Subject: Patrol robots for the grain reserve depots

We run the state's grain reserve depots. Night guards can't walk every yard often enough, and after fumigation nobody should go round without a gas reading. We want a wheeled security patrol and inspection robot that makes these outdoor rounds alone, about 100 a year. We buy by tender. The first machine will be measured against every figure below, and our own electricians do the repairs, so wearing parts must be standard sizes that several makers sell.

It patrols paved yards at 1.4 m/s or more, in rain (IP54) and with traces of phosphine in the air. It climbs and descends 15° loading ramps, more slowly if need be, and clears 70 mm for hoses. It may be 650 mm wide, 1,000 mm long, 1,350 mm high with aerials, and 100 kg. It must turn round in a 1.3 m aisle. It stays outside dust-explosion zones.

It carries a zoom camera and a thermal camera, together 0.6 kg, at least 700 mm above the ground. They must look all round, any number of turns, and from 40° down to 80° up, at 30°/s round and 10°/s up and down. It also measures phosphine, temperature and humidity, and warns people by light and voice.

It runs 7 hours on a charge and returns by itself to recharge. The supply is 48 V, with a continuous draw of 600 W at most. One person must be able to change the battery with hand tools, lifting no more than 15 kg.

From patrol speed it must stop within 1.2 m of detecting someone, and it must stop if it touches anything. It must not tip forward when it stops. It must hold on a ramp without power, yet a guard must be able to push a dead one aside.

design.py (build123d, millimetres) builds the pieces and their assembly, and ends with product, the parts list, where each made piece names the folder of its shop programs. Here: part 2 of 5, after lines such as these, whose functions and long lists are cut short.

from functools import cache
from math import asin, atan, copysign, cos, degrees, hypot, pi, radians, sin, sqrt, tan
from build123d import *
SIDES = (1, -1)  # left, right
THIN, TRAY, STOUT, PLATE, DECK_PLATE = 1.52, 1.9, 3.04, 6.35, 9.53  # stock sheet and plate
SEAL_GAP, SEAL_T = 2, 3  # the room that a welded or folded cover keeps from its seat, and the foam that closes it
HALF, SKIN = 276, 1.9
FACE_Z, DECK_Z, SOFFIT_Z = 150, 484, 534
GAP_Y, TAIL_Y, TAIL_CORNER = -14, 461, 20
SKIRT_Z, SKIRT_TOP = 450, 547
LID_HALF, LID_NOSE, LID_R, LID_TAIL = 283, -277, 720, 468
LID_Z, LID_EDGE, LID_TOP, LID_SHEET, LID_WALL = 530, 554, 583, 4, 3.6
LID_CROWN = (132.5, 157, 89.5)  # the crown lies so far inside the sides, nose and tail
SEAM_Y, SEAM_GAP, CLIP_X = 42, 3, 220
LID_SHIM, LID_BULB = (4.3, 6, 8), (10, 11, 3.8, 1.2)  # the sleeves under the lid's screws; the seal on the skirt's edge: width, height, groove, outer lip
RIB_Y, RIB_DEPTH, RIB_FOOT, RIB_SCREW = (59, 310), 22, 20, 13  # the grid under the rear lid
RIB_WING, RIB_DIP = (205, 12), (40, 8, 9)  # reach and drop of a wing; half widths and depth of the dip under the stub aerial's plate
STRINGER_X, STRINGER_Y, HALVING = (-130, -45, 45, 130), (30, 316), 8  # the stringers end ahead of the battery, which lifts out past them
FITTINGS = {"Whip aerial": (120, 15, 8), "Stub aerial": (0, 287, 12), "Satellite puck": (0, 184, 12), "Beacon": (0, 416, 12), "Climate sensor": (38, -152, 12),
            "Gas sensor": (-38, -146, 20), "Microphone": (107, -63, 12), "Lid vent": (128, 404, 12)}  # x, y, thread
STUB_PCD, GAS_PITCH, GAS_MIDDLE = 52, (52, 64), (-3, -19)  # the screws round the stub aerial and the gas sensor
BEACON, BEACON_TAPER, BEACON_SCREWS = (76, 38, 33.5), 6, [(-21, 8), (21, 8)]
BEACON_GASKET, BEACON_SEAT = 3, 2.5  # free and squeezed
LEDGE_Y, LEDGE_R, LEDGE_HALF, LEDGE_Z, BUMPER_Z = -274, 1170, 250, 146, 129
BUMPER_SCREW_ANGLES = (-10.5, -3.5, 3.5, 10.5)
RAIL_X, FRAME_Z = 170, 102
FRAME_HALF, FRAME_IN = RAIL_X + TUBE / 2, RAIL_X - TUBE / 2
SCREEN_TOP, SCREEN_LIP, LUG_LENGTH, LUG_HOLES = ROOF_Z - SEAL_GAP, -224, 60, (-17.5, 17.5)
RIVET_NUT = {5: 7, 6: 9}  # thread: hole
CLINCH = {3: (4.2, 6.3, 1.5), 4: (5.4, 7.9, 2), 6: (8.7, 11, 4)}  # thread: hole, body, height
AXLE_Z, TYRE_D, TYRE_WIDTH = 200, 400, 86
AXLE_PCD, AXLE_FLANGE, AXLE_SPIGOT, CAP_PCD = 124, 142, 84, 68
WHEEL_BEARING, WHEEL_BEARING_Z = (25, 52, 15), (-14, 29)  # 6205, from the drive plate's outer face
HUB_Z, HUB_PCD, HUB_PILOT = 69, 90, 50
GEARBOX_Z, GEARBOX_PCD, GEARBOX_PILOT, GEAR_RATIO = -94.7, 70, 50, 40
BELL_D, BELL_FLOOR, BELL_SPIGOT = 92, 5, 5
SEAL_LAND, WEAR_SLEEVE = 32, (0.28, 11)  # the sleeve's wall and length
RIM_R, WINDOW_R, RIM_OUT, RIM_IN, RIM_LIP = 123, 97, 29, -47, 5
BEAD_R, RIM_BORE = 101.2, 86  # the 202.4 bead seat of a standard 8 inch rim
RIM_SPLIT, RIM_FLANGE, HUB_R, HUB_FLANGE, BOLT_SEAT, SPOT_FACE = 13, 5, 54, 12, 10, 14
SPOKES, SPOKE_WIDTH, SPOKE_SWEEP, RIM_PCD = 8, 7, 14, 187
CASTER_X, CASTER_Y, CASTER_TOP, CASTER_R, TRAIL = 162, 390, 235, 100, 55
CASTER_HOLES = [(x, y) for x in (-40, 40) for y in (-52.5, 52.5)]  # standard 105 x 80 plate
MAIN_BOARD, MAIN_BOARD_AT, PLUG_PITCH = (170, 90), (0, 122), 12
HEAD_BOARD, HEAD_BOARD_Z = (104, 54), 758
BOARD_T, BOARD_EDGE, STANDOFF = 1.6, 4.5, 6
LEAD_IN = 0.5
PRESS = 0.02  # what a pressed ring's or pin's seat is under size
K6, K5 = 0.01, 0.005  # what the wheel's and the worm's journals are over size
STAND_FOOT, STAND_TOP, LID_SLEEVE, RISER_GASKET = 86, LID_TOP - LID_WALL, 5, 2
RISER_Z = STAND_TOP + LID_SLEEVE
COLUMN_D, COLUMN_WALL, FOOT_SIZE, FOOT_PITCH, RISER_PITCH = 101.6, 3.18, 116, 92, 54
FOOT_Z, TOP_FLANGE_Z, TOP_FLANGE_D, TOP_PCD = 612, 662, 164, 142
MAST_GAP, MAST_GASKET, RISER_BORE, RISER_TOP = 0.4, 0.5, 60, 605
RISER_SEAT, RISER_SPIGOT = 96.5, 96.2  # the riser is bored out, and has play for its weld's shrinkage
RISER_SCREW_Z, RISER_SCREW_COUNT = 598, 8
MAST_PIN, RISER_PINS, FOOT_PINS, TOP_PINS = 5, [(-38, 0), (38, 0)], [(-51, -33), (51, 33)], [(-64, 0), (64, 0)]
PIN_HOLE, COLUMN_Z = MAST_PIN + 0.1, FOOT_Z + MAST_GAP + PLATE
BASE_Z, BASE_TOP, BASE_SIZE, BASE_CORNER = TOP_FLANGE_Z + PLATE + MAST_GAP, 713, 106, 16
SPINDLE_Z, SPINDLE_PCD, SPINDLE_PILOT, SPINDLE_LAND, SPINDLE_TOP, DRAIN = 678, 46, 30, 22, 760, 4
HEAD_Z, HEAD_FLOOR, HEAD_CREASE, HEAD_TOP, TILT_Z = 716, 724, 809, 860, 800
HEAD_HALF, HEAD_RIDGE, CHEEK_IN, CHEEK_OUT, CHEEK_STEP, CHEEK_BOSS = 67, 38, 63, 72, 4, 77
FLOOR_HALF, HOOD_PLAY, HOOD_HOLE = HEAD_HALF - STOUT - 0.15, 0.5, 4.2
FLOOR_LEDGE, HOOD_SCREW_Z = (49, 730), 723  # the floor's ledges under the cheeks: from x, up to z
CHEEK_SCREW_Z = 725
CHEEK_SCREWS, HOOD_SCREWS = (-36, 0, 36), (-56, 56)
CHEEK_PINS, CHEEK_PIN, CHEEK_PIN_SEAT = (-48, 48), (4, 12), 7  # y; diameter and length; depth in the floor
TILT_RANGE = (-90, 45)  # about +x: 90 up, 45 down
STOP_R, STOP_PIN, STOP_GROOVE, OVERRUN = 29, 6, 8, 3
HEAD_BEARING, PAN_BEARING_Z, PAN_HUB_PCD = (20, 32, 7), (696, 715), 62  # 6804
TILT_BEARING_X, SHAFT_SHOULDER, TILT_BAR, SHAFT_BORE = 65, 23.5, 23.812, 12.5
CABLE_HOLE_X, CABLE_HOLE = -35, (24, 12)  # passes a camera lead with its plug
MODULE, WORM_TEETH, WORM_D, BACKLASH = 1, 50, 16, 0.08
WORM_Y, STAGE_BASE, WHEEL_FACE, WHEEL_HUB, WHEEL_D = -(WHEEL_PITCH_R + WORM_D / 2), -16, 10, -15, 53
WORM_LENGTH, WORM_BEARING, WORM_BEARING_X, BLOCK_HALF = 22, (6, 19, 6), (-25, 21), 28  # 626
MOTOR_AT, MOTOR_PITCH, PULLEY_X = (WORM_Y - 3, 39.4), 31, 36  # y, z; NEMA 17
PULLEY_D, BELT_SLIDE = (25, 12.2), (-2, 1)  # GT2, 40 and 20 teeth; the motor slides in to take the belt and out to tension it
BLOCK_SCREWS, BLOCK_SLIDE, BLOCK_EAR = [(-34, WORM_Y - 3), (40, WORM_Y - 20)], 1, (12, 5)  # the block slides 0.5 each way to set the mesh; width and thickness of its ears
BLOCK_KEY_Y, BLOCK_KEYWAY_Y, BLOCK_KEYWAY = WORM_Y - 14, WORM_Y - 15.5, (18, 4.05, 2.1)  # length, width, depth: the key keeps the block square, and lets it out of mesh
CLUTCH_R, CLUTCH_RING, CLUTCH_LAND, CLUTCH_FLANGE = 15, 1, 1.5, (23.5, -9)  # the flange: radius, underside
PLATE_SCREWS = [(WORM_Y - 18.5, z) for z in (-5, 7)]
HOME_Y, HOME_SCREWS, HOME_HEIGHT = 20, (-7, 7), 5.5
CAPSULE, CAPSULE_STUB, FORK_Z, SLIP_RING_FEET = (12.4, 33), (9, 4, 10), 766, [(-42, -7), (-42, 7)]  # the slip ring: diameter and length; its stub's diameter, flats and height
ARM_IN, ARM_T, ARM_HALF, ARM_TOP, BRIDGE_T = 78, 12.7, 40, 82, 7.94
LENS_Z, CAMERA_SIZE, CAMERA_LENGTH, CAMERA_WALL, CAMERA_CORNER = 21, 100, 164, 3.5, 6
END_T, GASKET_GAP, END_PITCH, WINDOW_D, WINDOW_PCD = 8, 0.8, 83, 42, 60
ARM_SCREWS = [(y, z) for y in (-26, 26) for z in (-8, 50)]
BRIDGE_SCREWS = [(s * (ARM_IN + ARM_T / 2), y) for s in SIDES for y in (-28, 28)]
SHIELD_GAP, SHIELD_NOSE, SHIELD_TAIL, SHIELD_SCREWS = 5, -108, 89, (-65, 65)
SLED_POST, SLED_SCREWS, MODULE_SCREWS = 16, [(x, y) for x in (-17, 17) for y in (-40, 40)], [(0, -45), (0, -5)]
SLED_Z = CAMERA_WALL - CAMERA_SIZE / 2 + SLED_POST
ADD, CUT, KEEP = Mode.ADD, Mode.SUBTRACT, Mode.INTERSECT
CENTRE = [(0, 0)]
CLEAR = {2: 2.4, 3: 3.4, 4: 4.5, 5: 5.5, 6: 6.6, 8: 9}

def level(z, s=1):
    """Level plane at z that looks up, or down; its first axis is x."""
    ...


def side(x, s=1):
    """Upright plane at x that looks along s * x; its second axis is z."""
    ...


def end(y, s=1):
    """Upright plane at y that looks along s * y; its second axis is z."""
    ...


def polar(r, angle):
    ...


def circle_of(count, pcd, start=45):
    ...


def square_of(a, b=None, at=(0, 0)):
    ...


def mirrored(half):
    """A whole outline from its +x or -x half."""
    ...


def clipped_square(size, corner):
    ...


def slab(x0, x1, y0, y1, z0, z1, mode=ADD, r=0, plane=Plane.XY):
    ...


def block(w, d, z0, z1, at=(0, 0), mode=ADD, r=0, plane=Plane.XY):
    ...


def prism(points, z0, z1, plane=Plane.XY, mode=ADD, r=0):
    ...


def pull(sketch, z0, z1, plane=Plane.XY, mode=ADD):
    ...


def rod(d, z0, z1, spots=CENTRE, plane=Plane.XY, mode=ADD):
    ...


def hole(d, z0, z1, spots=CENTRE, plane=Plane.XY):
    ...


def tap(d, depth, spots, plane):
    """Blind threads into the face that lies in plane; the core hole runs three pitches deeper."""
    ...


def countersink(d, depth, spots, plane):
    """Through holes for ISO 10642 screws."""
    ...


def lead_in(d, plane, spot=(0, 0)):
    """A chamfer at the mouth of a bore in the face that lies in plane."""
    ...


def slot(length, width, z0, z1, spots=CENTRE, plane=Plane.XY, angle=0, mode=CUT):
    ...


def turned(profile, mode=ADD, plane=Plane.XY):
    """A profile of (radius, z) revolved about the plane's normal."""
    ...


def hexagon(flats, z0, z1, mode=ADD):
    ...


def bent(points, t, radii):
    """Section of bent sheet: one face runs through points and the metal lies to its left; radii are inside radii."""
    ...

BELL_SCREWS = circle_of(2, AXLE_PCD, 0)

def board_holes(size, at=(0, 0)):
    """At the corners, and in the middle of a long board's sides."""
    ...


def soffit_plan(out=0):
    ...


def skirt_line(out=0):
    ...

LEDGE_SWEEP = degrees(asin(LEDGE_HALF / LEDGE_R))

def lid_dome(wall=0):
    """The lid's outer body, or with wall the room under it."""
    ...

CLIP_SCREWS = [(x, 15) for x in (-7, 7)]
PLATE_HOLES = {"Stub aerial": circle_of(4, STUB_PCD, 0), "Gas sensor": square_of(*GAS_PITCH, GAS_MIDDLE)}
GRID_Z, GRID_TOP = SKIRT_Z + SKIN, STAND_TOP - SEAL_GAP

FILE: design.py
def make_lid_rib():
    """A portal across the top rails, with its feet toward +y. Two of them and four stringers, halved together and welded, carry the rear lid and both edges of the seam."""
    top, (wing, drop), (wide, narrow, dip), leg = GRID_TOP - GRID_Z, RIB_WING, RIB_DIP, 12
    under = top - RIB_DEPTH
    with BuildPart() as rib:
        pull(bent([(-STOUT / 2, top), (-STOUT / 2, 0), (RIB_FOOT, 0)], STOUT, [STOUT]), -wing, wing, side(0))
        prism(mirrored([(RAIL_X + leg, 0), (RAIL_X + leg, under - 15), (wing, under), (wing, top - drop), (LID_HALF - LID_CROWN[0] - 4, top), (wide, top), (narrow, top - dip)]), -RIB_FOOT, STOUT, end(0, -1), KEEP)
        prism(mirrored([(RAIL_X - leg, -10), (RAIL_X - leg, under), (wide + 5, under), (narrow + 5, under - dip)]), -RIB_FOOT, STOUT, end(0, -1), CUT, 5)
        for x in STRINGER_X:
            block(STOUT + 0.2, 2 * STOUT, top - HALVING, top, (x, 0), CUT)
        slot(CLEAR[5] + 4, CLEAR[5], 0, STOUT, [(s * RAIL_X, RIB_SCREW) for s in SIDES])
    return rib.part


def make_lid_stringer():
    """z = 0 is its upper edge."""
    with BuildPart() as stringer:
        slab(-STOUT / 2, STOUT / 2, *STRINGER_Y, -RIB_DEPTH, 0)
        for y in RIB_Y:
            block(STOUT, STOUT + 0.2, -RIB_DEPTH, -HALVING, (0, y), CUT)
    return stringer.part


def make_seam_clip():
    """Screwed to the rear lid; its nose lies on the front lid, so the rear lid lifts straight off."""
    with BuildPart() as clip:
        slab(-13, 13, -14, 21, 0, 7, r=3)
        fillet(clip.edges().group_by(Axis.Z)[-1], 1.5)
        slab(-13, 13, -7, 7, 0, 2.7, CUT)  # squeezes the seam seal by a quarter
        slab(-13, 13, -14, -7, 0, 0.3, CUT)
        hole(CLEAR[3], 0, 7, CLIP_SCREWS)
    return clip.part


def make_ground_plane():
    """Under the stub aerial."""
    with BuildPart() as plate:
        rod(STUB_PCD + 18, 0, THIN)
        hole(FITTINGS["Stub aerial"][2] + 0.5, 0, THIN)
        hole(CLEAR[3], 0, THIN, PLATE_HOLES["Stub aerial"])
    return plate.part


def make_gas_plate():
    """Backs the lid under the gas sensor."""
    with BuildPart() as plate:
        block(GAS_PITCH[0] + 12, GAS_PITCH[1] + 12, 0, THIN, GAS_MIDDLE, r=6)
        hole(FITTINGS["Gas sensor"][2] + 0.5, 0, THIN)
        hole(CLEAR[3], 0, THIN, PLATE_HOLES["Gas sensor"])
    return plate.part


def make_beacon_gasket():
    with BuildPart() as gasket:
        block(*BEACON[:2], 0, BEACON_GASKET, r=8)
        hole(FITTINGS["Beacon"][2] + 0.5, 0, BEACON_GASKET)
    return gasket.part


# Drive: z runs outward from the drive plate's outer face

def make_axle_housing():
    inner, outer = WHEEL_BEARING_Z[0], WHEEL_BEARING_Z[1] + WHEEL_BEARING[2]
    seat, spigot, flange = WHEEL_BEARING[1] / 2, AXLE_SPIGOT / 2 - 0.03, AXLE_FLANGE / 2
    with BuildPart() as housing:
        turned([(seat + 0.8, inner), (spigot - 1, inner), (spigot, inner + 1), (spigot, 0), (flange - 0.5, 0), (flange, 0.5), (flange, 9.5), (flange - 0.5, 10), (38, 10), (33, 15),
                (33, 55), (32, 56), (18, 56), (18, 52), (23.5, 52), (23.5, outer + 0.5), (24, outer), (seat, outer), (seat, inner + 0.8)])
        hole(CLEAR[8], 0, 10, circle_of(4, AXLE_PCD))
        tap(4, 9, circle_of(4, CAP_PCD, 0), level(inner, -1))
    return housing.part


def make_bearing_cap():
    with BuildPart() as cap:
        rod(AXLE_SPIGOT - 2, -STOUT, 0)
        hole(46, -STOUT, 0)
        hole(CLEAR[4], -STOUT, 0, circle_of(4, CAP_PCD, 0))
    return cap.part


def sleeve(inside, outside, length, edge=0.3):
    a, b = inside / 2, outside / 2
    with BuildPart() as ring:
        turned([(a + edge, 0), (b - edge, 0), (b, edge), (b, length - edge), (b - edge, length), (a + edge, length), (a, length - edge), (a, edge)])
    return ring.part


def make_axle_inner_spacer():
    return sleeve(25.2, 31, WHEEL_BEARING_Z[1] - WHEEL_BEARING_Z[0] - WHEEL_BEARING[2])


def make_axle_outer_spacer():
    return sleeve(46, 51.7, WHEEL_BEARING_Z[1] - WHEEL_BEARING_Z[0] - WHEEL_BEARING[2])


SHAFT_END, SHAFT_THREAD, SHAFT_KEY_Z, GEARBOX_KEY_Z, DRIVE_KEY = -51, (-24, -13), -38.5, -77.5, 22


def make_wheel_shaft():
    """Zinc plated but for its seats and threads; the seal runs on a ground stainless sleeve."""
    seat, shoulder, land, pilot = (WHEEL_BEARING[0] + K6) / 2, WHEEL_BEARING_Z[1] + WHEEL_BEARING[2], SEAL_LAND / 2, HUB_PILOT / 2 - 0.03
    with BuildPart() as shaft:
        turned([(0, SHAFT_END), (9, SHAFT_END), (10, SHAFT_END + 1), (10, SHAFT_THREAD[0]), (seat - 1, SHAFT_THREAD[0]), (seat, SHAFT_THREAD[0] + 1), (seat, shoulder),
                (land - 0.5, shoulder), (land, shoulder + 1), (land, HUB_Z - 12), (land + 2, HUB_Z - 10), (53.5, HUB_Z - 10), (54, HUB_Z - 9.5), (54, HUB_Z - 0.5), (53.5, HUB_Z),
                (pilot, HUB_Z), (pilot, HUB_Z + 5), (pilot - 1, HUB_Z + 6), (0, HUB_Z + 6)])
        hole(8, HUB_Z - 10, HUB_Z, circle_of(4, HUB_PCD))
        slot(DRIVE_KEY, 6, -3.5, 1, [(0, SHAFT_KEY_Z)], end(10), 90)  # DIN 6885 key 6 x 6
    return shaft.part


KEY_HOLE = 10  # for the hex key that tightens the inner coupling hub


def make_coupling_bell():
    """Its spigot centres it in the drive plate, where two screws of its own hold it before the axle comes."""
    seat, floor, bore, tube, flange = -PLATE, GEARBOX_Z + BELL_FLOOR, AXLE_SPIGOT / 2, BELL_D / 2, AXLE_FLANGE / 2
    mouth = seat + BELL_SPIGOT
    with BuildPart() as bell:
        turned([(GEARBOX_PILOT / 2, GEARBOX_Z), (tube - 0.5, GEARBOX_Z), (tube, GEARBOX_Z + 0.5), (tube, seat - 15), (tube + 3, seat - 12), (flange - 0.5, seat - 12), (flange, seat - 11.5),
                (flange, seat - 0.5), (flange - 0.5, seat), (tube, seat), (tube, mouth - 1), (tube - 1, mouth), (bore + 0.8, mouth), (bore, mouth - 0.8), (bore, floor), (GEARBOX_PILOT / 2, floor)])
        hole(8, seat - 12, seat, circle_of(4, AXLE_PCD))
        hole(5, seat - 12, seat, BELL_SCREWS)
        hole(CLEAR[6], GEARBOX_Z, floor, circle_of(4, GEARBOX_PCD))
        hole(KEY_HOLE, 0, flange, [(0, GEARBOX_KEY_Z)], end(0))
    return bell.part


# Split rim: z runs outward from the hub face

def rim_window(z):
    """The opening between two spokes at height z; its walls have 2 degrees of draft."""
    half = SPOKE_WIDTH / 2 + (RIM_OUT - z) * tan(radians(2))
    outer = WINDOW_R + SPOKE_WIDTH / 2 - half
    inner = 31 + half - SPOKE_WIDTH / 2

    def flank(start, way):
        return [polar(r, start + turn + way * degrees(asin(half / r))) for r, turn in ((inner, -SPOKE_SWEEP), (66, -0.75 * SPOKE_SWEEP), (outer, 0))]

    a, b = flank(0, 1), flank(360 / SPOKES, -1)
    with BuildSketch() as window:
        with BuildLine():
            ThreePointArc(*a)
            RadiusArc(a[2], b[2], -outer)
            ThreePointArc(*b[::-1])
            RadiusArc(b[0], a[0], inner)
        make_face()
        for point, r in ((a[2], 12), (b[2], 12), (a[0], 4), (b[0], 4)):
            fillet(window.vertices().sort_by_distance(point)[0], r)
    return Pos(0, 0, z) * window.sketch


@cache
def rim_windows():
    """All eight openings, down to the hub's flange."""
    with BuildPart() as windows:
        loft([rim_window(RIM_SPLIT - 3), rim_window(RIM_OUT + 4)], ruled=True)
        turned([(0, 0), (HUB_R + 4, 0), (HUB_R + 3, HUB_FLANGE), (0, HUB_FLANGE)], CUT)
        floor = windows.faces().filter_by(Plane.XY).sort_by_distance((0, 0, HUB_FLANGE))[0]
        fillet([edge for edge in floor.edges() if edge.center().length < HUB_R], 2.5)
    return [Rot(0, 0, k * 360 / SPOKES) * windows.part for k in range(SPOKES)]


HUB_CLOCK = 360 / SPOKES / 2 - 0.9 * SPOKE_SWEEP
RIM_BOLTS, HUB_BOLTS = circle_of(SPOKES, RIM_PCD, -2.2), circle_of(4, HUB_PCD, HUB_CLOCK)


def rim_section():
    bore, lip = HUB_PILOT / 2, RIM_OUT - RIM_LIP
    return [(bore + 0.8, 0), (HUB_R - 0.5, 0), (HUB_R, 0.5), (HUB_R, RIM_SPLIT), (BEAD_R - 2, RIM_SPLIT), (BEAD_R - 2, RIM_SPLIT + 2), (BEAD_R, RIM_SPLIT + 2), (BEAD_R, lip),
            (RIM_R - 1, lip), (RIM_R, lip + 1), (RIM_R, RIM_OUT - 1.5), (RIM_R - 1.5, RIM_OUT),
            (RIM_R - 12, RIM_OUT), (WINDOW_R, RIM_OUT - 2), (34, RIM_OUT - 7), (bore + 0.8, RIM_OUT - 7), (bore, RIM_OUT - 7.8), (bore, 0.8)]


def make_rim_disc():
    with BuildPart() as disc:
        turned(rim_section())
        add(rim_windows(), mode=CUT)
        hole(CLEAR[8], 0, HUB_FLANGE, HUB_BOLTS)
        hole(SPOT_FACE, BOLT_SEAT, RIM_OUT, HUB_BOLTS)
        tap(4, 8.1, [(x, -y) for x, y in RIM_BOLTS], level(RIM_SPLIT, -1))
    return disc.part


VALVE_Z, VALVE_HOLE = -24, Plane(Rot(0, 0, 22) * side(0).location)


def make_rim_barrel():
    lip, under = RIM_IN + RIM_LIP, RIM_SPLIT - RIM_FLANGE
    with BuildPart() as barrel:
        turned([(RIM_BORE, under), (WINDOW_R + 0.5, under), (WINDOW_R + 0.5, RIM_IN + 1.5), (WINDOW_R + 2, RIM_IN), (RIM_R - 1, RIM_IN), (RIM_R, RIM_IN + 1), (RIM_R, lip - 1), (RIM_R - 1, lip), (BEAD_R, lip),
                (BEAD_R, RIM_SPLIT + 1.8), (BEAD_R - 1.9, RIM_SPLIT + 1.8), (BEAD_R - 1.9, RIM_SPLIT), (RIM_BORE, RIM_SPLIT)])
        hole(CLEAR[4], under, RIM_SPLIT, RIM_BOLTS)
        hole(8.5, WINDOW_R - 2, BEAD_R + 1, [(0, VALVE_Z)], VALVE_HOLE)
    return barrel.part


def make_hub_cap():
    spigot = HUB_PILOT / 2 + 0.04
    with BuildPart() as cap:
        turned([(21, -9), (spigot - 0.5, -9), (spigot, -8), (spigot, 0), (30, 0), (30, 4), (28, 15), (24, 19), (0, 19), (0, 14), (21, 14)])
    return cap.part


# Pedestal: two aluminium weldments, pinned and sealed at each flange. It is built up with the head on the bench, set over a spigot on the stand and screwed to it from outside.

def round_riser(diameter, base=0):
    """The planes of the riser's screws on a piece that stands at base."""
    return [Plane(Rot(0, 0, (k + 0.5) * 360 / RISER_SCREW_COUNT) * Pos(0, 0, RISER_SCREW_Z - base) * side(diameter / 2).location) for k in range(RISER_SCREW_COUNT)]


SPIGOT_SCREWS, TUBE_SCREWS = round_riser(RISER_SPIGOT, RISER_Z), round_riser(COLUMN_D, RISER_Z + PLATE)


def make_riser_floor():
    """The spigot, screwed to the stand from above. It rises inside the riser, so rain at their joint can't get in."""
    bore, spigot, rim, top = RISER_BORE / 2, RISER_SPIGOT / 2, COLUMN_D / 2 + 3, RISER_TOP - RISER_Z
    with BuildPart() as floor:
        turned([(bore, 0), (rim, 0), (rim, PLATE - 0.5), (rim - 0.5, PLATE), (spigot, PLATE), (spigot, top - 1), (spigot - 1, top), (bore, top)])
        hole(CLEAR[6], 0, top, square_of(RISER_PITCH))
        hole(MAST_PIN - PRESS, 0, top, RISER_PINS)
        for plane in SPIGOT_SCREWS:
            tap(5, 10.5, CENTRE, plane)
    return floor.part


def make_riser_gasket():
    """Squeezed by 30 % between lid and riser, while sleeves carry the screws' load."""
    with BuildPart() as gasket:
        rod(COLUMN_D + 4, 0, RISER_GASKET)
        hole(12.5, 0, RISER_GASKET, square_of(RISER_PITCH))
        hole(MAST_PIN, 0, RISER_GASKET, RISER_PINS)
        hole(35, 0, RISER_GASKET)
    return gasket.part


def column_tube(length, bore=COLUMN_D - 2 * COLUMN_WALL):
    with BuildPart() as tube:
        rod(COLUMN_D, 0, length)
        hole(bore, 0, length)
    return tube.part


def make_riser_tube():
    with BuildPart() as tube:
        add(column_tube(FOOT_Z - RISER_Z - 2 * PLATE, RISER_SEAT))
        lead_in(RISER_SEAT, level(0, -1))
        for plane in TUBE_SCREWS:
            hole(CLEAR[5], -COLUMN_WALL - 1, 0, plane=plane)
    return tube.part


def make_column():
    return column_tube(TOP_FLANGE_Z - COLUMN_Z)


FOOT_PIN_HOLES = [(x, -y) for x, y in FOOT_PINS]


def make_foot_flange():
    """The upper one lies turned over, so that its free holes meet the lower one's pins."""
    with BuildPart() as flange:
        block(FOOT_SIZE, FOOT_SIZE, 0, PLATE, r=12)
        hole(CLEAR[8], 0, PLATE, square_of(FOOT_PITCH))
        hole(MAST_PIN - PRESS, 0, PLATE, FOOT_PINS)
        hole(PIN_HOLE, 0, PLATE, FOOT_PIN_HOLES)
        hole(90, 0, PLATE)
        slot(20, 14, 0, PLATE, [(RISER_PINS[1][0] + 3, 0)], mode=ADD)  # a tongue for the pin that keeps the pan's zero
        hole(PIN_HOLE, 0, PLATE, RISER_PINS[1:])
    return flange.part


def make_foot_gasket():
    with BuildPart() as gasket:
        block(FOOT_SIZE - 1, FOOT_SIZE - 1, 0, MAST_GASKET, r=11.5)
        hole(CLEAR[8], 0, MAST_GASKET, square_of(FOOT_PITCH))
        hole(MAST_PIN + 0.5, 0, MAST_GASKET, FOOT_PINS)
        hole(90, 0, MAST_GASKET)
    return gasket.part


def make_top_flange():
    with BuildPart() as flange:
        rod(TOP_FLANGE_D, 0, PLATE)
        hole(70, 0, PLATE)
        hole(CLINCH[6][0], 0, PLATE, circle_of(4, TOP_PCD))
        hole(MAST_PIN - PRESS, 0, PLATE, TOP_PINS)
    return flange.part


def make_top_gasket():
    with BuildPart() as gasket:
        rod(TOP_FLANGE_D - 1, 0, MAST_GASKET)
        hole(70, 0, MAST_GASKET)
        hole(CLEAR[6], 0, MAST_GASKET, circle_of(4, TOP_PCD))
        hole(MAST_PIN + 0.5, 0, MAST_GASKET, TOP_PINS)
    return gasket.part


def make_pan_base():
    floor, top = SPINDLE_Z - BASE_Z, BASE_TOP - BASE_Z
    with BuildPart() as base:
        rod(TOP_FLANGE_D, 0, 6)
        prism(clipped_square(BASE_SIZE, BASE_CORNER), 6, top, r=4)
        hole(92, floor, top)
        hole(SPINDLE_PILOT + 0.1, 0, floor)
        hole(CLEAR[6], 0, 6, circle_of(4, TOP_PCD))
        hole(PIN_HOLE, 0, 6, TOP_PINS)
        hole(CLEAR[5], 0, floor, circle_of(4, SPINDLE_PCD))
        hole(DRAIN, -8.5, 0, [(0, floor + 1.5)], end(BASE_SIZE / 2))  # lets rain out of the well
    return base.part


# Pan axis

PAN_STAGE = Plane((0, 0, HEAD_FLOOR - STAGE_BASE))
TILT_STAGE = Plane((CHEEK_IN + STAGE_BASE, 0, TILT_Z), x_dir=(0, 0, -1), z_dir=(-1, 0, 0))
STAGE_KEY_Z, PAN_NUT_Z, SLIP_RING_GRIP = -5, PAN_STAGE.origin.Z + WHEEL_FACE / 2, SPINDLE_TOP - 4


def make_spindle():
    """z = 0 is the face that stands on the pan base."""
    seat, shoulder, top, nut = HEAD_BEARING[0] / 2, PAN_BEARING_Z[0] - SPINDLE_Z, SPINDLE_TOP - SPINDLE_Z, PAN_NUT_Z - SPINDLE_Z
    bore, pilot, land = SHAFT_BORE / 2, SPINDLE_PILOT / 2, SPINDLE_LAND / 2
    with BuildPart() as spindle:
        turned([(bore + 0.5, -5), (pilot - 0.5, -5), (pilot, -4.5), (pilot, 0), (28.5, 0), (29, 0.5), (29, 6.5), (28.5, 7), (land + 1, 7), (land, 8), (land, shoulder - 0.4), (land - 0.2, shoulder),
                (seat, shoulder), (seat, nut + 6), (seat - 1, nut + 7), (seat - 1, top - 0.5), (seat - 1.5, top), (bore + 0.5, top), (bore, top - 0.5), (bore, -4.5)])
        hole(5, 0, 7, circle_of(4, SPINDLE_PCD))
        slot(14, 4, -2.2, 1, [(0, PAN_STAGE.origin.Z + STAGE_KEY_Z - SPINDLE_Z)], side(seat), 90)  # DIN 6885 key 4 x 4
        hole(3, 0, seat, [(0, SLIP_RING_GRIP - SPINDLE_Z)], side(0))
    return spindle.part


def make_pan_hub():
    """z = 0 is the face under the head's floor."""
    seat, low, top = HEAD_BEARING[1] / 2, PAN_BEARING_Z[0] - HEAD_Z, PAN_BEARING_Z[1] + HEAD_BEARING[2] - HEAD_Z
    with BuildPart() as hub:
        turned([(12.5, low - 6), (21.5, low - 6), (22, low - 5.5), (22, -6), (37.5, -6), (38, -5.5), (38, -0.5), (37.5, 0), (21.96, 0), (21.96, top - 0.7), (21.5, top - 0.2), (seat + 0.5, top - 0.2),
                (seat, top - 0.7), (seat, low), (15, low), (15, low - 4.5), (12.5, low - 4.5)])
        hole(CLEAR[4], -6, 0, circle_of(4, PAN_HUB_PCD))
    return hub.part


def make_pan_inner_spacer():
    return sleeve(20.2, SHAFT_SHOULDER, PAN_BEARING_Z[1] - PAN_BEARING_Z[0] - HEAD_BEARING[2], 0.2)


def make_pan_outer_spacer():
    return sleeve(28, 31.7, PAN_BEARING_Z[1] - PAN_BEARING_Z[0] - HEAD_BEARING[2], 0.2)


def make_wheel_spacer():
    """On the tilt shaft it is faced to suit, for 0.02 to 0.05 of end float."""
    return sleeve(20.2, SHAFT_SHOULDER, 3, 0.2)


def block_seat(plane, thickness):
    """Where a worm block stands, in a wall under the plane of its base: a keyway, and the threads for its two screws."""
    length, width, depth = BLOCK_KEYWAY
    slot(length, width, -depth, 0, [(0, BLOCK_KEYWAY_Y)], plane, 90)
    hole(4, -thickness, 0, BLOCK_SCREWS, plane)


FLOOR_TAPS, FLOOR_PINS, HOOD_TAPS = ([(u, z - HEAD_Z) for u in row] for row, z in ((CHEEK_SCREWS, CHEEK_SCREW_Z), (CHEEK_PINS, CHEEK_SCREW_Z), (HOOD_SCREWS, HOOD_SCREW_Z)))


def make_head_floor():
    """Each cheek is dowelled and screwed to a ledge."""
    t, ledge = HEAD_FLOOR - HEAD_Z, FLOOR_LEDGE[1] - HEAD_Z
    with BuildPart() as floor:
        block(2 * CHEEK_IN, 2 * FLOOR_HALF, 0, ledge)
        block(2 * FLOOR_LEDGE[0], 2 * FLOOR_HALF, t, ledge, mode=CUT)
        hole(44, 0, PAN_BEARING_Z[1] + HEAD_BEARING[2] - HEAD_Z)
        hole(28, 0, t)
        lead_in(44, level(0, -1))
        hole(4, 0, t, circle_of(4, PAN_HUB_PCD))
        hole(3, 0, t, [(x, HOME_Y + 6) for x in HOME_SCREWS] + SLIP_RING_FEET)
        block_seat(level(t), t)
        for s in SIDES:
            tap(4, 9, FLOOR_TAPS, side(s * CHEEK_IN, s))
            hole(CHEEK_PIN[0] - PRESS, -CHEEK_PIN_SEAT - 1.5, 0, FLOOR_PINS, side(s * CHEEK_IN, s))
            tap(3, 7, HOOD_TAPS, end(s * FLOOR_HALF, s))
    return floor.part


def make_slip_ring_bracket():
    """Its fork turns the slip ring's stub with the head, and leaves it free sideways."""
    top = FORK_Z - HEAD_FLOOR
    with BuildPart() as bracket:
        pull(bent([(-48, 0), (-30, 0), (-30, top - THIN), (7, top - THIN)], THIN, [THIN] * 2), -12, 12, end(0, -1))
        hole(CLEAR[3], 0, THIN, SLIP_RING_FEET)
        slot(30, CAPSULE_STUB[1] + 0.2, top - THIN, top, [(7, 0)])
    return bracket.part


# Worm stage

def make_clutch_hub():
    """Keyed to the shaft. It carries the wheel on a tolerance ring, which slips before a push on the cameras can harm teeth or bearings; the home magnet stays true to the shaft."""
    face, (flange, under), pilot, bore = WHEEL_FACE / 2, CLUTCH_FLANGE, CLUTCH_R + CLUTCH_RING - 0.02, HEAD_BEARING[0] / 2 + 0.01
    with BuildPart() as hub:
        turned([(bore + 0.4, WHEEL_HUB), (14, WHEEL_HUB), (14.5, WHEEL_HUB + 0.5), (14.5, under), (flange - 0.3, under), (flange, under + 0.3), (flange, -face), (pilot, -face),
                (pilot, CLUTCH_LAND - face), (CLUTCH_R, CLUTCH_LAND - face), (CLUTCH_R, face - LEAD_IN), (CLUTCH_R - LEAD_IN, face), (bore + 0.4, face), (bore, face - 0.4), (bore, WHEEL_HUB + 0.4)])
        slab(0, 11.9, -2, 2, WHEEL_HUB, face, CUT)
        hole(4.1, under, -face, [(0, HOME_Y)])
    return hub.part


WORM_END, WORM_FLAT = 51, 44.5


def worm_blank(stock=0):
    """stock: left on the journals for grinding."""
    (first, last), tip, half, journal = WORM_BEARING_X, WORM_D / 2 + MODULE, WORM_LENGTH / 2, (WORM_BEARING[0] + K5) / 2 + stock
    return [(0, first), (journal - 0.4, first), (journal, first + 0.4), (journal, first + WORM_BEARING[2]), (5, first + WORM_BEARING[2]), (5, -half), (tip - 1, -half), (tip, 1 - half),
            (tip, half - 1), (tip - 1, half), (5, half), (5, last), (journal, last), (journal, WORM_END - 0.4), (journal - 0.4, WORM_END), (0, WORM_END)]


def make_worm():
    """Along z: one start, right hand, 20 degree flanks."""
    tip, root, lead, journal = WORM_D / 2 + MODULE, WORM_D / 2 - 1.25 * MODULE, pi * MODULE, WORM_BEARING[0] / 2
    gap = lambda r: lead / 4 + (r - WORM_D / 2) * tan(radians(20))
    with BuildPart() as groove:
        with BuildSketch(Plane.XZ):
            Polygon((root, -gap(root)), (tip + 0.3, -gap(tip + 0.3)), (tip + 0.3, gap(tip + 0.3)), (root, gap(root)), align=None)
        with BuildLine():
            Helix(lead, lead, WORM_D / 2)
        sweep(is_frenet=True)
    with BuildPart() as worm:
        turned(worm_blank())
        for k in range(-5, 4):
            add(Pos(0, 0, (k + 0.5) * lead) * groove.part, mode=CUT)
        slab(journal - 0.5, journal + 1, -journal, journal, WORM_FLAT, WORM_END, CUT)
    return worm.part


def make_worm_block():
    """Its bore is packed with grease, and open only to the wheel. A key reaches the screws in its ears once the hood is off."""
    seat, (ear, thick) = WORM_BEARING[1] - PRESS, BLOCK_EAR
    with BuildPart() as body:
        prism([(14 - BLOCK_HALF, WORM_Y - 26), (BLOCK_HALF, WORM_Y - 26), (BLOCK_HALF, WORM_Y + 12), (-BLOCK_HALF, WORM_Y + 12), (-BLOCK_HALF, WORM_Y - 14)], STAGE_BASE, 12)
        slab(-18, 18, WORM_Y + 5, 0, STAGE_BASE, 12, CUT, r=5)
        for x, y in BLOCK_SCREWS:
            slab(copysign(BLOCK_HALF - ear, x), x + copysign(ear / 2, x), y - ear / 2, y + ear / 2, STAGE_BASE, STAGE_BASE + thick, r=2)
        fillet([e for e in body.edges().filter_by(Axis.Z) if e.length < thick + 0.1 and abs(abs(e.center().X) - BLOCK_HALF) < 0.01], 3.3)
        hole(seat, WORM_BEARING_X[0], BLOCK_HALF, [(WORM_Y, 0)], side(0))
        hole(14, -BLOCK_HALF, 0, [(WORM_Y, 0)], side(0))
        lead_in(seat, side(BLOCK_HALF), (WORM_Y, 0))
        tap(4, 9, PLATE_SCREWS, side(BLOCK_HALF))
        slot(CLEAR[4] + BLOCK_SLIDE, CLEAR[4], STAGE_BASE, STAGE_BASE + thick, BLOCK_SCREWS, angle=90)
        slot(14, 4, STAGE_BASE, STAGE_BASE + 2, [(0, BLOCK_KEY_Y)], angle=90)  # DIN 6885 key 4 x 4
    return body.part


def make_motor_plate():
    (y, z), foot = MOTOR_AT, STAGE_BASE + BLOCK_EAR[1] + 0.3
    travel, middle = BELT_SLIDE[1] - BELT_SLIDE[0], (y, z + sum(BELT_SLIDE) / 2)
    with BuildPart() as plate:
        prism([(WORM_Y - 24, foot), (WORM_Y + 12, foot), (WORM_Y + 12, 12), (y + 21, z - 23), (y + 21, z + 21), (WORM_Y - 24, z + 21)], 0, STOUT, r=2)
        hole(14, 0, STOUT, [(WORM_Y, 0)])
        slot(22.4 + travel, 22.4, 0, STOUT, [middle], angle=90)
        slot(CLEAR[3] + travel, CLEAR[3], 0, STOUT, square_of(MOTOR_PITCH, at=middle), angle=90)
        hole(CLEAR[4], 0, STOUT, PLATE_SCREWS)
    return plate.part


# Head body and tilt axis

def head_outline(inset=0):
    """Seen along x, from the tilt axis."""
    slope = atan((HEAD_HALF - HEAD_RIDGE) / (HEAD_TOP - HEAD_CREASE))
    return mirrored([(HEAD_HALF - inset, HEAD_Z - TILT_Z), (HEAD_HALF - inset, HEAD_CREASE - TILT_Z - inset * tan(slope / 2)),
                     (HEAD_RIDGE - inset * tan(pi / 4 - slope / 2), HEAD_TOP - TILT_Z - inset)])


def head_plan(inset=0):
    with BuildSketch() as plan:
        Polygon(*head_outline(inset), align=None)
        fillet([v for v in plan.vertices() if v.Y > 0], 7 - inset)
    return plan.sketch


CHEEK_T = CHEEK_OUT - CHEEK_IN
BLOCK_BASE = Plane((0, 0, 0), x_dir=(0, -1, 0), z_dir=(0, 0, -1))  # of the tilt stage, on the left cheek
CHEEK_HOLES, CHEEK_PIN_HOLES = ([(y, CHEEK_SCREW_Z - TILT_Z) for y in row] for row in (CHEEK_SCREWS, CHEEK_PINS))
CHEEK_PIN_DEPTH = CHEEK_PIN[1] - CHEEK_PIN_SEAT + 0.5
HEAD_BOARD_HOLES = board_holes(HEAD_BOARD, (0, HEAD_BOARD_Z - TILT_Z))

def cheek():
    """z runs outward from the inner face."""
    boss, seat = CHEEK_BOSS - CHEEK_IN, TILT_BEARING_X + HEAD_BEARING[2] - CHEEK_IN
    with BuildPart() as plate:
        pull(head_plan(), CHEEK_STEP, CHEEK_T)
        chamfer(plate.edges().group_by(Axis.Z)[-1], 3.5)
        pull(head_plan(STOUT + SEAL_GAP), 0, CHEEK_STEP)
        rod(44, CHEEK_T, boss)
        hole(HEAD_BEARING[1] - PRESS, 0, seat)
        hole(28, 0, boss - 0.9)
        hole(21, 0, boss)
        lead_in(HEAD_BEARING[1] - PRESS, level(0, -1))
        countersink(4, CHEEK_T, CHEEK_HOLES, level(CHEEK_T))
        hole(CHEEK_PIN[0] + PRESS, 0, CHEEK_PIN_DEPTH, CHEEK_PIN_HOLES)
        hole(CHEEK_PIN[0] - 0.2, 0, CHEEK_PIN_DEPTH + 1, CHEEK_PIN_HOLES)
    return plate.part


def make_left_cheek():
    with BuildPart() as plate:
        add(cheek())
        block_seat(BLOCK_BASE, CHEEK_T)
        tap(3, 5, [(-HOME_Y - 6, y) for y in HOME_SCREWS], level(0, -1))
    return plate.part


def make_right_cheek():
    past = OVERRUN - degrees((STOP_GROOVE - STOP_PIN) / 2 / STOP_R)
    with BuildPart() as plate:
        add(cheek())
        tap(3, 5, [(x, -y) for x, y in HEAD_BOARD_HOLES], level(0, -1))
        with BuildSketch(level(CHEEK_T)):  # the stop pin's groove
            with BuildLine(mode=Mode.PRIVATE) as path:
                CenterArc((0, 0), STOP_R, 90 - TILT_RANGE[1] - past, TILT_RANGE[1] - TILT_RANGE[0] + 2 * past)
            SlotArc(path.edges()[0], STOP_GROOVE)
        extrude(amount=-3.5, mode=CUT)
    return plate.part


def make_head_hood():
    width = CHEEK_IN + CHEEK_STEP - HOOD_PLAY
    with BuildPart() as hood:
        pull(bent(head_outline(), STOUT, [7 - STOUT] * 4), -width, width, side(0))
        for s in SIDES:
            hole(HOOD_HOLE, -STOUT, 0, [(x, HOOD_SCREW_Z - TILT_Z) for x in HOOD_SCREWS], end(s * HEAD_HALF, s))
    return hood.part


TILT_SHAFT_END, ARM_KEY_X, WHEEL_KEY_X = ARM_IN + ARM_T - 0.2, ARM_IN + 6, TILT_STAGE.origin.X - STAGE_KEY_Z


def make_tilt_shaft():
    """Along z, which points to the robot's left; the keyways face +x."""
    seat, land, bore, e = HEAD_BEARING[0] / 2, TILT_BAR / 2, SHAFT_BORE / 2, TILT_SHAFT_END
    wheel = TILT_STAGE.origin.X - WHEEL_FACE / 2
    with BuildPart() as shaft:
        turned([(bore + 0.5, -e), (seat - 0.5, -e), (seat, 1 - e), (seat, -TILT_BEARING_X), (land - 0.3, -TILT_BEARING_X), (land, 0.3 - TILT_BEARING_X), (land, wheel - 0.3), (land - 0.3, wheel),
                (seat, wheel), (seat, e - 1), (seat - 0.5, e), (bore + 0.5, e), (bore, e - 0.5), (bore, 0.5 - e)])
        slot(14, 4, -2.2, 1, [(0, WHEEL_KEY_X)], side(seat), 90)
        slot(20, 4, -2.2, 1, [(0, s * (ARM_KEY_X + 5)) for s in SIDES], side(seat), 90)
        slot(*CABLE_HOLE, 0, land + 1, [(0, CABLE_HOLE_X)], side(0), 90)
    return shaft.part


def make_arm():
    """z runs outward from the inner face."""
    with BuildPart() as arm:
        with BuildSketch() as outline:
            Polygon(*mirrored([(ARM_HALF, -28), (ARM_HALF, ARM_TOP)]), align=None)
            fillet(outline.vertices().group_by(Axis.Y)[0], 14)
        extrude(amount=ARM_T)
        hole(20.02, 0, ARM_T)
        lead_in(20.02, level(0, -1))
        slab(-2, 2, -11.9, 0, 0, ARM_T, CUT)
        countersink(5, ARM_T, [(x, -y) for x, y in ARM_SCREWS], level(0, -1))
        hole(STOP_PIN - PRESS, 0, ARM_T, [(0, STOP_R)])
        hole(5, -20, 0, [(0, ARM_T / 2)], end(-28, -1))
        tap(5, 11, [(y, ARM_T / 2) for _, y in BRIDGE_SCREWS[:2]], end(ARM_TOP))
    return arm.part


def make_bridge():
    with BuildPart() as bridge:
        block(2 * (ARM_IN + ARM_T), 2 * ARM_HALF + 6, 0, BRIDGE_T, r=3)
        chamfer(bridge.edges().group_by(Axis.Z)[-1], 1)
        countersink(5, BRIDGE_T, BRIDGE_SCREWS, level(BRIDGE_T))
    return bridge.part


# Camera housings: about the lens axis, which is y; +x is outboard

CAMERA_END = CAMERA_LENGTH / 2
END_FACE = CAMERA_END + GASKET_GAP
SHIELD_AT = CAMERA_SIZE / 2 + SHIELD_GAP


def camera_room():
    h, inboard = CAMERA_SIZE / 2 - CAMERA_WALL, 6 - CAMERA_SIZE / 2
    near = 76 - h
    return [(near, -h), (h, -near), (h, near), (near, h), (-near, h), (inboard, 76 + inboard), (inboard, -76 - inboard), (-near, -h)]


def make_camera_housing():
    h = CAMERA_SIZE / 2
    with BuildPart() as housing:
        prism(clipped_square(CAMERA_SIZE, CAMERA_CORNER), -CAMERA_END, CAMERA_END, end(0, -1))
        prism(camera_room(), -CAMERA_END, CAMERA_END, end(0, -1), CUT)
        for s in SIDES:
            tap(3, 8, square_of(END_PITCH), end(s * CAMERA_END, s))
        hole(5, -8, 0, [(y, z - LENS_Z) for y, z in ARM_SCREWS], side(-h, -1))
        hole(SHAFT_BORE, -8, 0, [(0, -LENS_Z)], side(-h, -1))
        hole(CLEAR[3], -h, CAMERA_WALL - h, SLED_SCREWS)
        hole(3, -5, 0, [(0, y) for y in SHIELD_SCREWS], level(h))
        hole(3, -5, 0, [(y, 0) for y in SHIELD_SCREWS], side(h))
    return housing.part


def end_plate():
    """z runs outward from the gasket."""
    with BuildPart() as plate:
        prism(clipped_square(CAMERA_SIZE, CAMERA_CORNER), 0, END_T)
        chamfer(plate.edges().group_by(Axis.Z)[-1], 1)
        hole(CLEAR[3], 0, END_T, square_of(END_PITCH))
        hole(6, END_T - 3.3, END_T, square_of(END_PITCH))
    return plate.part


def make_window_plate():
    with BuildPart() as plate:
        add(end_plate())
        hole(WINDOW_D, 0, END_T)
        hole(WINDOW_D + 8.3, 0, 4.2)
        tap(3, 4.9, circle_of(3, WINDOW_PCD, 90), level(0, -1))
    return plate.part


def make_back_plate():
    return end_plate()


def make_end_gasket():
    with BuildPart() as gasket:
        prism(clipped_square(CAMERA_SIZE - 0.4, CAMERA_CORNER), 0, 1)
        prism(clipped_square(CAMERA_SIZE - 12, 13), 0, 1, mode=CUT)
        hole(CLEAR[3], 0, 1, square_of(END_PITCH))
    return gasket.part


def make_window_ring():
    with BuildPart() as ring:
        rod(WINDOW_PCD + 10, 0, TRAY)
        hole(WINDOW_D, 0, TRAY)
        hole(CLEAR[3], 0, TRAY, circle_of(3, WINDOW_PCD, -90))
    return ring.part


def make_camera_sled():
    """It stands on four posts on the housing's floor."""
    with BuildPart() as sled:
        slab(-24, 24, -60, 48, SLED_Z - TRAY, SLED_Z, r=3)
        hole(4.2, SLED_Z - TRAY, SLED_Z, SLED_SCREWS)
        hole(CLEAR[3], SLED_Z - TRAY, SLED_Z, MODULE_SCREWS)
    return sled.part


def make_left_shield():
    out = SHIELD_AT + THIN
    with BuildPart() as shield:
        pull(bent([(out, -43), (out, out), (1 - CAMERA_SIZE / 2, out)], THIN, [16]), -SHIELD_TAIL, -SHIELD_NOSE, end(0, -1))
        prism([(SHIELD_NOSE, 26), (SHIELD_NOSE + 20, 6), (SHIELD_NOSE + 22, -44), (SHIELD_NOSE, -44)], 0, out, side(0), CUT)
        hole(CLEAR[3], -THIN, 0, [(0, y) for y in SHIELD_SCREWS], level(out))
        hole(CLEAR[3], -THIN, 0, [(y, 0) for y in SHIELD_SCREWS], side(out))
    return shield.part


def make_right_shield():
    with BuildPart() as shield:
        add(mirror(make_left_shield(), Plane.YZ, mode=Mode.PRIVATE))
    return shield.part


# Circuit boards

def bare_board(size):
    with BuildPart() as board:
        block(*size, 0, BOARD_T)
        hole(3.2, 0, BOARD_T, board_holes(size))
    return board.part


def make_controller_board():
    return bare_board(MAIN_BOARD)


def make_head_board():
    return bare_board(HEAD_BOARD)


# Standard parts

def shank(d, length):
    tip = min(0.12 * d, 0.6)
    return [(0, -length), (d / 2 - tip, -length), (d / 2, tip - length)]


@cache
def make_cap_screw(d, length):
    head, key = {2: (3.8, 1.5), 3: (5.5, 2.5), 4: (7, 3), 5: (8.5, 4), 6: (10, 5), 8: (13, 6)}[d]
    with BuildPart() as screw:
        turned([*shank(d, length), (d / 2, 0), (head / 2, 0), (head / 2, 0.9 * d), (0.45 * head, d), (0, d)])
        hexagon(key, 0.45 * d, d, CUT)
    return screw.part


@cache
def make_button_screw(d, length):
    head, key = {3: (5.7, 2), 4: (7.6, 2.5), 5: (9.5, 3), 6: (10.5, 4)}[d]
    with BuildPart() as screw:
        turned([*shank(d, length), (d / 2, 0), (head / 2, 0), (head / 2, 0.08 * d), (0.45 * head, 0.22 * d), (0.2 * head + 0.2, 0.55 * d), (0, 0.55 * d)])
        hexagon(key, 0.22 * d, d, CUT)
    return screw.part


@cache
def make_sunk_screw(d, length):
    with BuildPart() as screw:
        turned([*shank(d, length), (d / 2, -0.62 * d), (1.12 * d, 0), (0, 0)])
        hexagon(d / 2 + 0.5, -0.44 * d, 0, CUT)
    return screw.part


@cache
def make_set_screw(d, length):
    with BuildPart() as screw:
        turned([*shank(d, length), (d / 2, 0), (0, 0)])
        hexagon(d / 2, -0.39 * length, 0, CUT)
    return screw.part


@cache
def make_nut(d, flats, height):
    with BuildPart() as nut:
        hexagon(flats, 0, height)
        hole(d, 0, height)
    return nut.part


@cache
def make_stop_nut(d):
    """ISO 10511, with a nylon insert."""
    flats, body, height = {3: (5.5, 2.4, 4), 4: (7, 3.2, 5), 6: (10, 5.2, 7), 8: (13, 6.8, 9.2)}[d]
    with BuildPart() as nut:
        hexagon(flats, 0, body)
        turned([(0, body), (0.47 * flats, body), (0.4 * flats, height), (0, height)])
        hole(d, 0, height)
    return nut.part


@cache
def make_ring(inside, outside, height):
    with BuildPart() as ring:
        rod(outside, 0, height)
        if inside:
            hole(inside, 0, height)
    return ring.part


@cache
def make_clinch_nut(d):
    hole_d, body, height = CLINCH[d]
    with BuildPart() as nut:
        turned([(d / 2, -0.9), (hole_d / 2, -0.9), (hole_d / 2, 0), (body / 2, 0), (body / 2, height), (d / 2, height)])
    return nut.part


@cache
def make_rivet_nut(d):
    """Flush head, knurled; z = 0 is the tube's face."""
    with BuildPart() as nut:
        rod(RIVET_NUT[d], -12, 0)
        hole(d, -12, 0)
    return nut.part


@cache
def make_bearing_ring(size, outer):
    bore, outside, width = size
    land = bore + 0.32 * (outside - bore)
    return sleeve(land + 0.06, outside, width) if outer else sleeve(bore, land, width)


@cache
def make_lip_seal(shaft, outside, width):
    a, b = shaft / 2, outside / 2
    with BuildPart() as seal:
        turned([(b, 0), (b, width), (a + 0.8, width), (a, width / 2), (a + 1.2, width / 3), (a + 1.6, width - 1.2), (b - 1.2, width - 1.2), (b - 1.2, 0)])
    return seal.part


@cache
def make_locknut(d, outside, face, height):
    """Slotted bearing locknut; its narrow face is at z = 0."""
    with BuildPart() as nut:
        turned([(d / 2, 0), (face / 2, 0), (outside / 2, 1.7), (outside / 2, height), (d / 2, height)])
        with PolarLocations(outside / 2, 4):
            Box(4, 5, 3 * height, mode=CUT)
    return nut.part


@cache
def make_key(width, length):
    """DIN 6885 A, lying along y on z = 0."""
    with BuildPart() as key:
        slot(length, width, 0, width, angle=90, mode=ADD)
    return key.part


def make_o_ring():
    with BuildPart() as ring:
        Torus(24.25, 0.75)
    return ring.part


def make_isolator():
    with BuildPart() as bobbin:
        turned([(0, -10), (2.5, -10), (2.5, 0), (10, 0), (10, 2), (8.5, 7.5), (10, 13), (10, 15), (2.5, 15), (2.5, 7), (0, 7)])
    return bobbin.part


def make_board_pillar():
    with BuildPart() as pillar:
        hexagon(5, 0, STANDOFF)
        rod(3, -4, 0)
        hole(3, 1, STANDOFF)
    return pillar.part


# Bought running gear and seals

def make_tyre():
    """With its tube; z = 0 is the middle of the tread."""
    bead, half, r = (RIM_OUT - RIM_IN) / 2 - RIM_LIP, TYRE_WIDTH / 2, TYRE_D / 2

    def carcass(wall):
        with BuildSketch(Plane.XZ) as section:
            with BuildLine():
                for s in SIDES:
                    foot, heel, shoulder = (BEAD_R - 0.5 + wall, s * (bead - wall)), (RIM_R + 0.5, s * (bead - wall)), (r - 11 - wall, s * (half - 8 - 0.7 * wall))
                    Line(foot, heel)
                    ThreePointArc(heel, (r - 43, s * (half - wall)), shoulder)
                Line(foot, (foot[0], -foot[1]))
                ThreePointArc(shoulder, (r - 1.5 * wall, 0), (shoulder[0], -shoulder[1]))
            make_face()
        return section.sketch

    with BuildPart() as tyre:
        revolve(carcass(0), Axis.Z)
        revolve(carcass(6), Axis.Z, mode=CUT)
        for z, floor in ((-20, r - 7), (-7, r - 4), (7, r - 4), (20, r - 7)):
            turned([(floor, z - 1.5), (r + 1, z - 1.5), (r + 1, z + 1.5), (floor, z + 1.5)], CUT)
        with Locations(*[Rot(0, 0, (k + s / 4) * 10) * Pos(r - 6, 0, s * 30) * Rot(0, -s * 30, 0) * Rot(s * 20, 0, 0) for k in range(36) for s in SIDES]):
            Box(8, 4, 20, mode=CUT)
        with Locations(*[Rot(0, 0, (k - s / 4) * 10) * Pos(r - 1, 0, s * 13.5) * Rot(0, -s * 11, 0) * Rot(-s * 25, 0, 0) for k in range(36) for s in SIDES]):
            Box(6, 3, 14, mode=CUT)
    return tyre.part


def make_valve():
    with BuildPart() as valve:
        turned([(0, 0), (4.25, 0), (4.25, 7), (3, 12), (3, 17), (4, 17), (4, 24), (0, 24)])
    return valve.part


def make_caster_plate():
    with BuildPart() as plate:
        block(106, 131, CASTER_TOP - 4, CASTER_TOP, r=10)
        hole(CLEAR[8], CASTER_TOP - 4, CASTER_TOP, CASTER_HOLES)
        rod(84, CASTER_TOP - 11, CASTER_TOP - 4)
        rod(20, CASTER_TOP - 24, CASTER_TOP - 11)
        rod(40, CASTER_TOP - 27, CASTER_TOP - 24)
    return plate.part


def make_caster_fork():
    crown = CASTER_TOP - 11.2
    with BuildPart() as fork:
        with BuildSketch(side(0)) as leg:
            Polygon((-36, crown - 6), (-30, crown - 34), (TRAIL - 14, CASTER_R - 20), (TRAIL + 24, CASTER_R - 12), (TRAIL - 8, crown - 50), (36, crown - 6), align=None)
            fillet(leg.vertices().sort_by(Axis.Y)[:2], 15)
        extrude(amount=36, both=True)
        block(65, 200, 0, crown - 10, mode=CUT)
        rod(84, crown - 12.6, crown)
        hole(20.2, crown - 13, crown)
        rod(12, -46, 42, [(TRAIL, CASTER_R)], side(0))
        for s in SIDES:
            prism([(s * TRAIL + x, CASTER_R + y) for x, y in circle_of(6, 21)], 36, 43, side(0, s))
    return fork.part


def make_caster_hub():
    with BuildPart() as hub:
        half = [(6.05, 32.3), (16, 32.3), (18, 12), (46, 8), (52, 22), (60, 24), (60, 20), (56, 18)]
        turned([*half, *[(r, -z) for r, z in half[::-1]]])
        rod(9, -14, 14, circle_of(4, 64))
    return hub.part


def make_caster_tyre():
    with BuildPart() as tyre:
        with BuildSketch(Plane.XZ) as section:
            Polygon((56, -18), (60, -20), (66, -25), (CASTER_R, -25), (CASTER_R, 25), (66, 25), (60, 20), (56, 18), align=None)
            fillet(section.vertices().group_by(Axis.X)[-1], 20)
        revolve(axis=Axis.Z)
        for z in (-10, 0, 10):
            turned([(CASTER_R - 3, z - 1), (CASTER_R + 1, z - 1), (CASTER_R + 1, z + 1), (CASTER_R - 3, z + 1)], CUT)
    return tyre.part


def make_safety_edge():
    """Rubber switching profile on an aluminium rail, bent to the bumper."""
    with BuildPart() as edge:
        with BuildSketch(Plane.XZ) as section:
            Polygon((LEDGE_R, -14), (LEDGE_R + 47, -12), (LEDGE_R + 47, 9), (LEDGE_R, 12), align=None)
            fillet(section.vertices().group_by(Axis.X)[-1], 8)
        revolve(Rot(0, 0, -90 - LEDGE_SWEEP) * section.sketch, Axis.Z, 2 * LEDGE_SWEEP)
        for a in BUMPER_SCREW_ANGLES:
            hole(5, -12, 1, plane=Plane(Rot(0, 0, a) * end(-LEDGE_R).location))
    return edge.part


def make_seam_seal():
    """T profile of sponge rubber; the lid's halves squeeze its stem by a third. Down the sides its head is trimmed off."""
    foot = SEAM_Y + SEAM_GAP / 2
    with BuildPart() as head:
        add(Pos(0, 0, 3.8) * lid_dome())
        slab(2 - LID_HALF, LID_HALF - 2, SEAM_Y - 6, SEAM_Y + 6, LID_EDGE - 1.5, LID_TOP + 5, KEEP)
        add(lid_dome(), mode=CUT)
    with BuildPart() as seal:
        add(lid_dome())
        slab(-LID_HALF - 1, LID_HALF + 1, foot - 1.5 * SEAM_GAP, foot, LID_Z, LID_TOP + 1, KEEP)
        add(lid_dome(LID_WALL), mode=CUT)
        add(head.part)
    return seal.part


def make_lid_tape():
    """A bulb seal on the skirt's upper edge. The lid comes down on it and squeezes it by a good quarter, wherever it lies sideways."""
    line, (width, height, grip, lip) = [(x, y, SKIRT_TOP) for x, y in skirt_line(-SKIN / 2)], LID_BULB
    with BuildPart() as seal:
        with BuildLine():
            FilletPolyline(*line, radius=TAIL_CORNER + SKIN / 2)
        with BuildSketch(end(GAP_Y, -1).shift_origin(line[0])) as section:
            with Locations((SKIN / 2 + lip, -grip)):
                Rectangle(width, height, align=(Align.MAX, Align.MIN))
            fillet(section.vertices().group_by(Axis.Y)[-1], 4)
            Rectangle(SKIN, grip, align=(Align.CENTER, Align.MAX), mode=CUT)
        sweep()
    return seal.part


def make_lid_pad():
    """Foam tape on a stringer."""
    with BuildPart() as tape:
        slab(-1.5, 1.5, *STRINGER_Y, 0, SEAL_T)
    return tape.part


def make_nose_seal():
    """Angle profile of sponge rubber on the soffit's edge, which the lid squeezes by a good quarter. Its ends are turned up the skirt to meet the bulb seal."""
    top = SKIN + 4
    with BuildPart() as seal:
        pull(soffit_plan(7.5), -1.5, top)
        pull(soffit_plan(), -1.5, SKIN, mode=CUT)
        pull(soffit_plan(-6), SKIN, top, mode=CUT)
        slab(-LID_HALF, LID_HALF, GAP_Y, 1, -2, top, CUT)
        for s in SIDES:
            slab(s * (HALF + 1.2), s * (HALF + 5), GAP_Y, GAP_Y + 10, top, SKIRT_TOP + 2 - SOFFIT_Z)
            slab(s * HALF, s * (HALF + 5), GAP_Y, GAP_Y + 10, -1.5, SKIRT_TOP - 3.8 - SOFFIT_Z)
    return seal.part


def make_nose_tape():
    """On the screen's lip, under the nose roof."""
    with BuildPart() as tape:
        slab(-FRAME_HALF, FRAME_HALF, SCREEN_LIP, SCREEN_LIP + 12, 0, SEAL_T)
    return tape.part
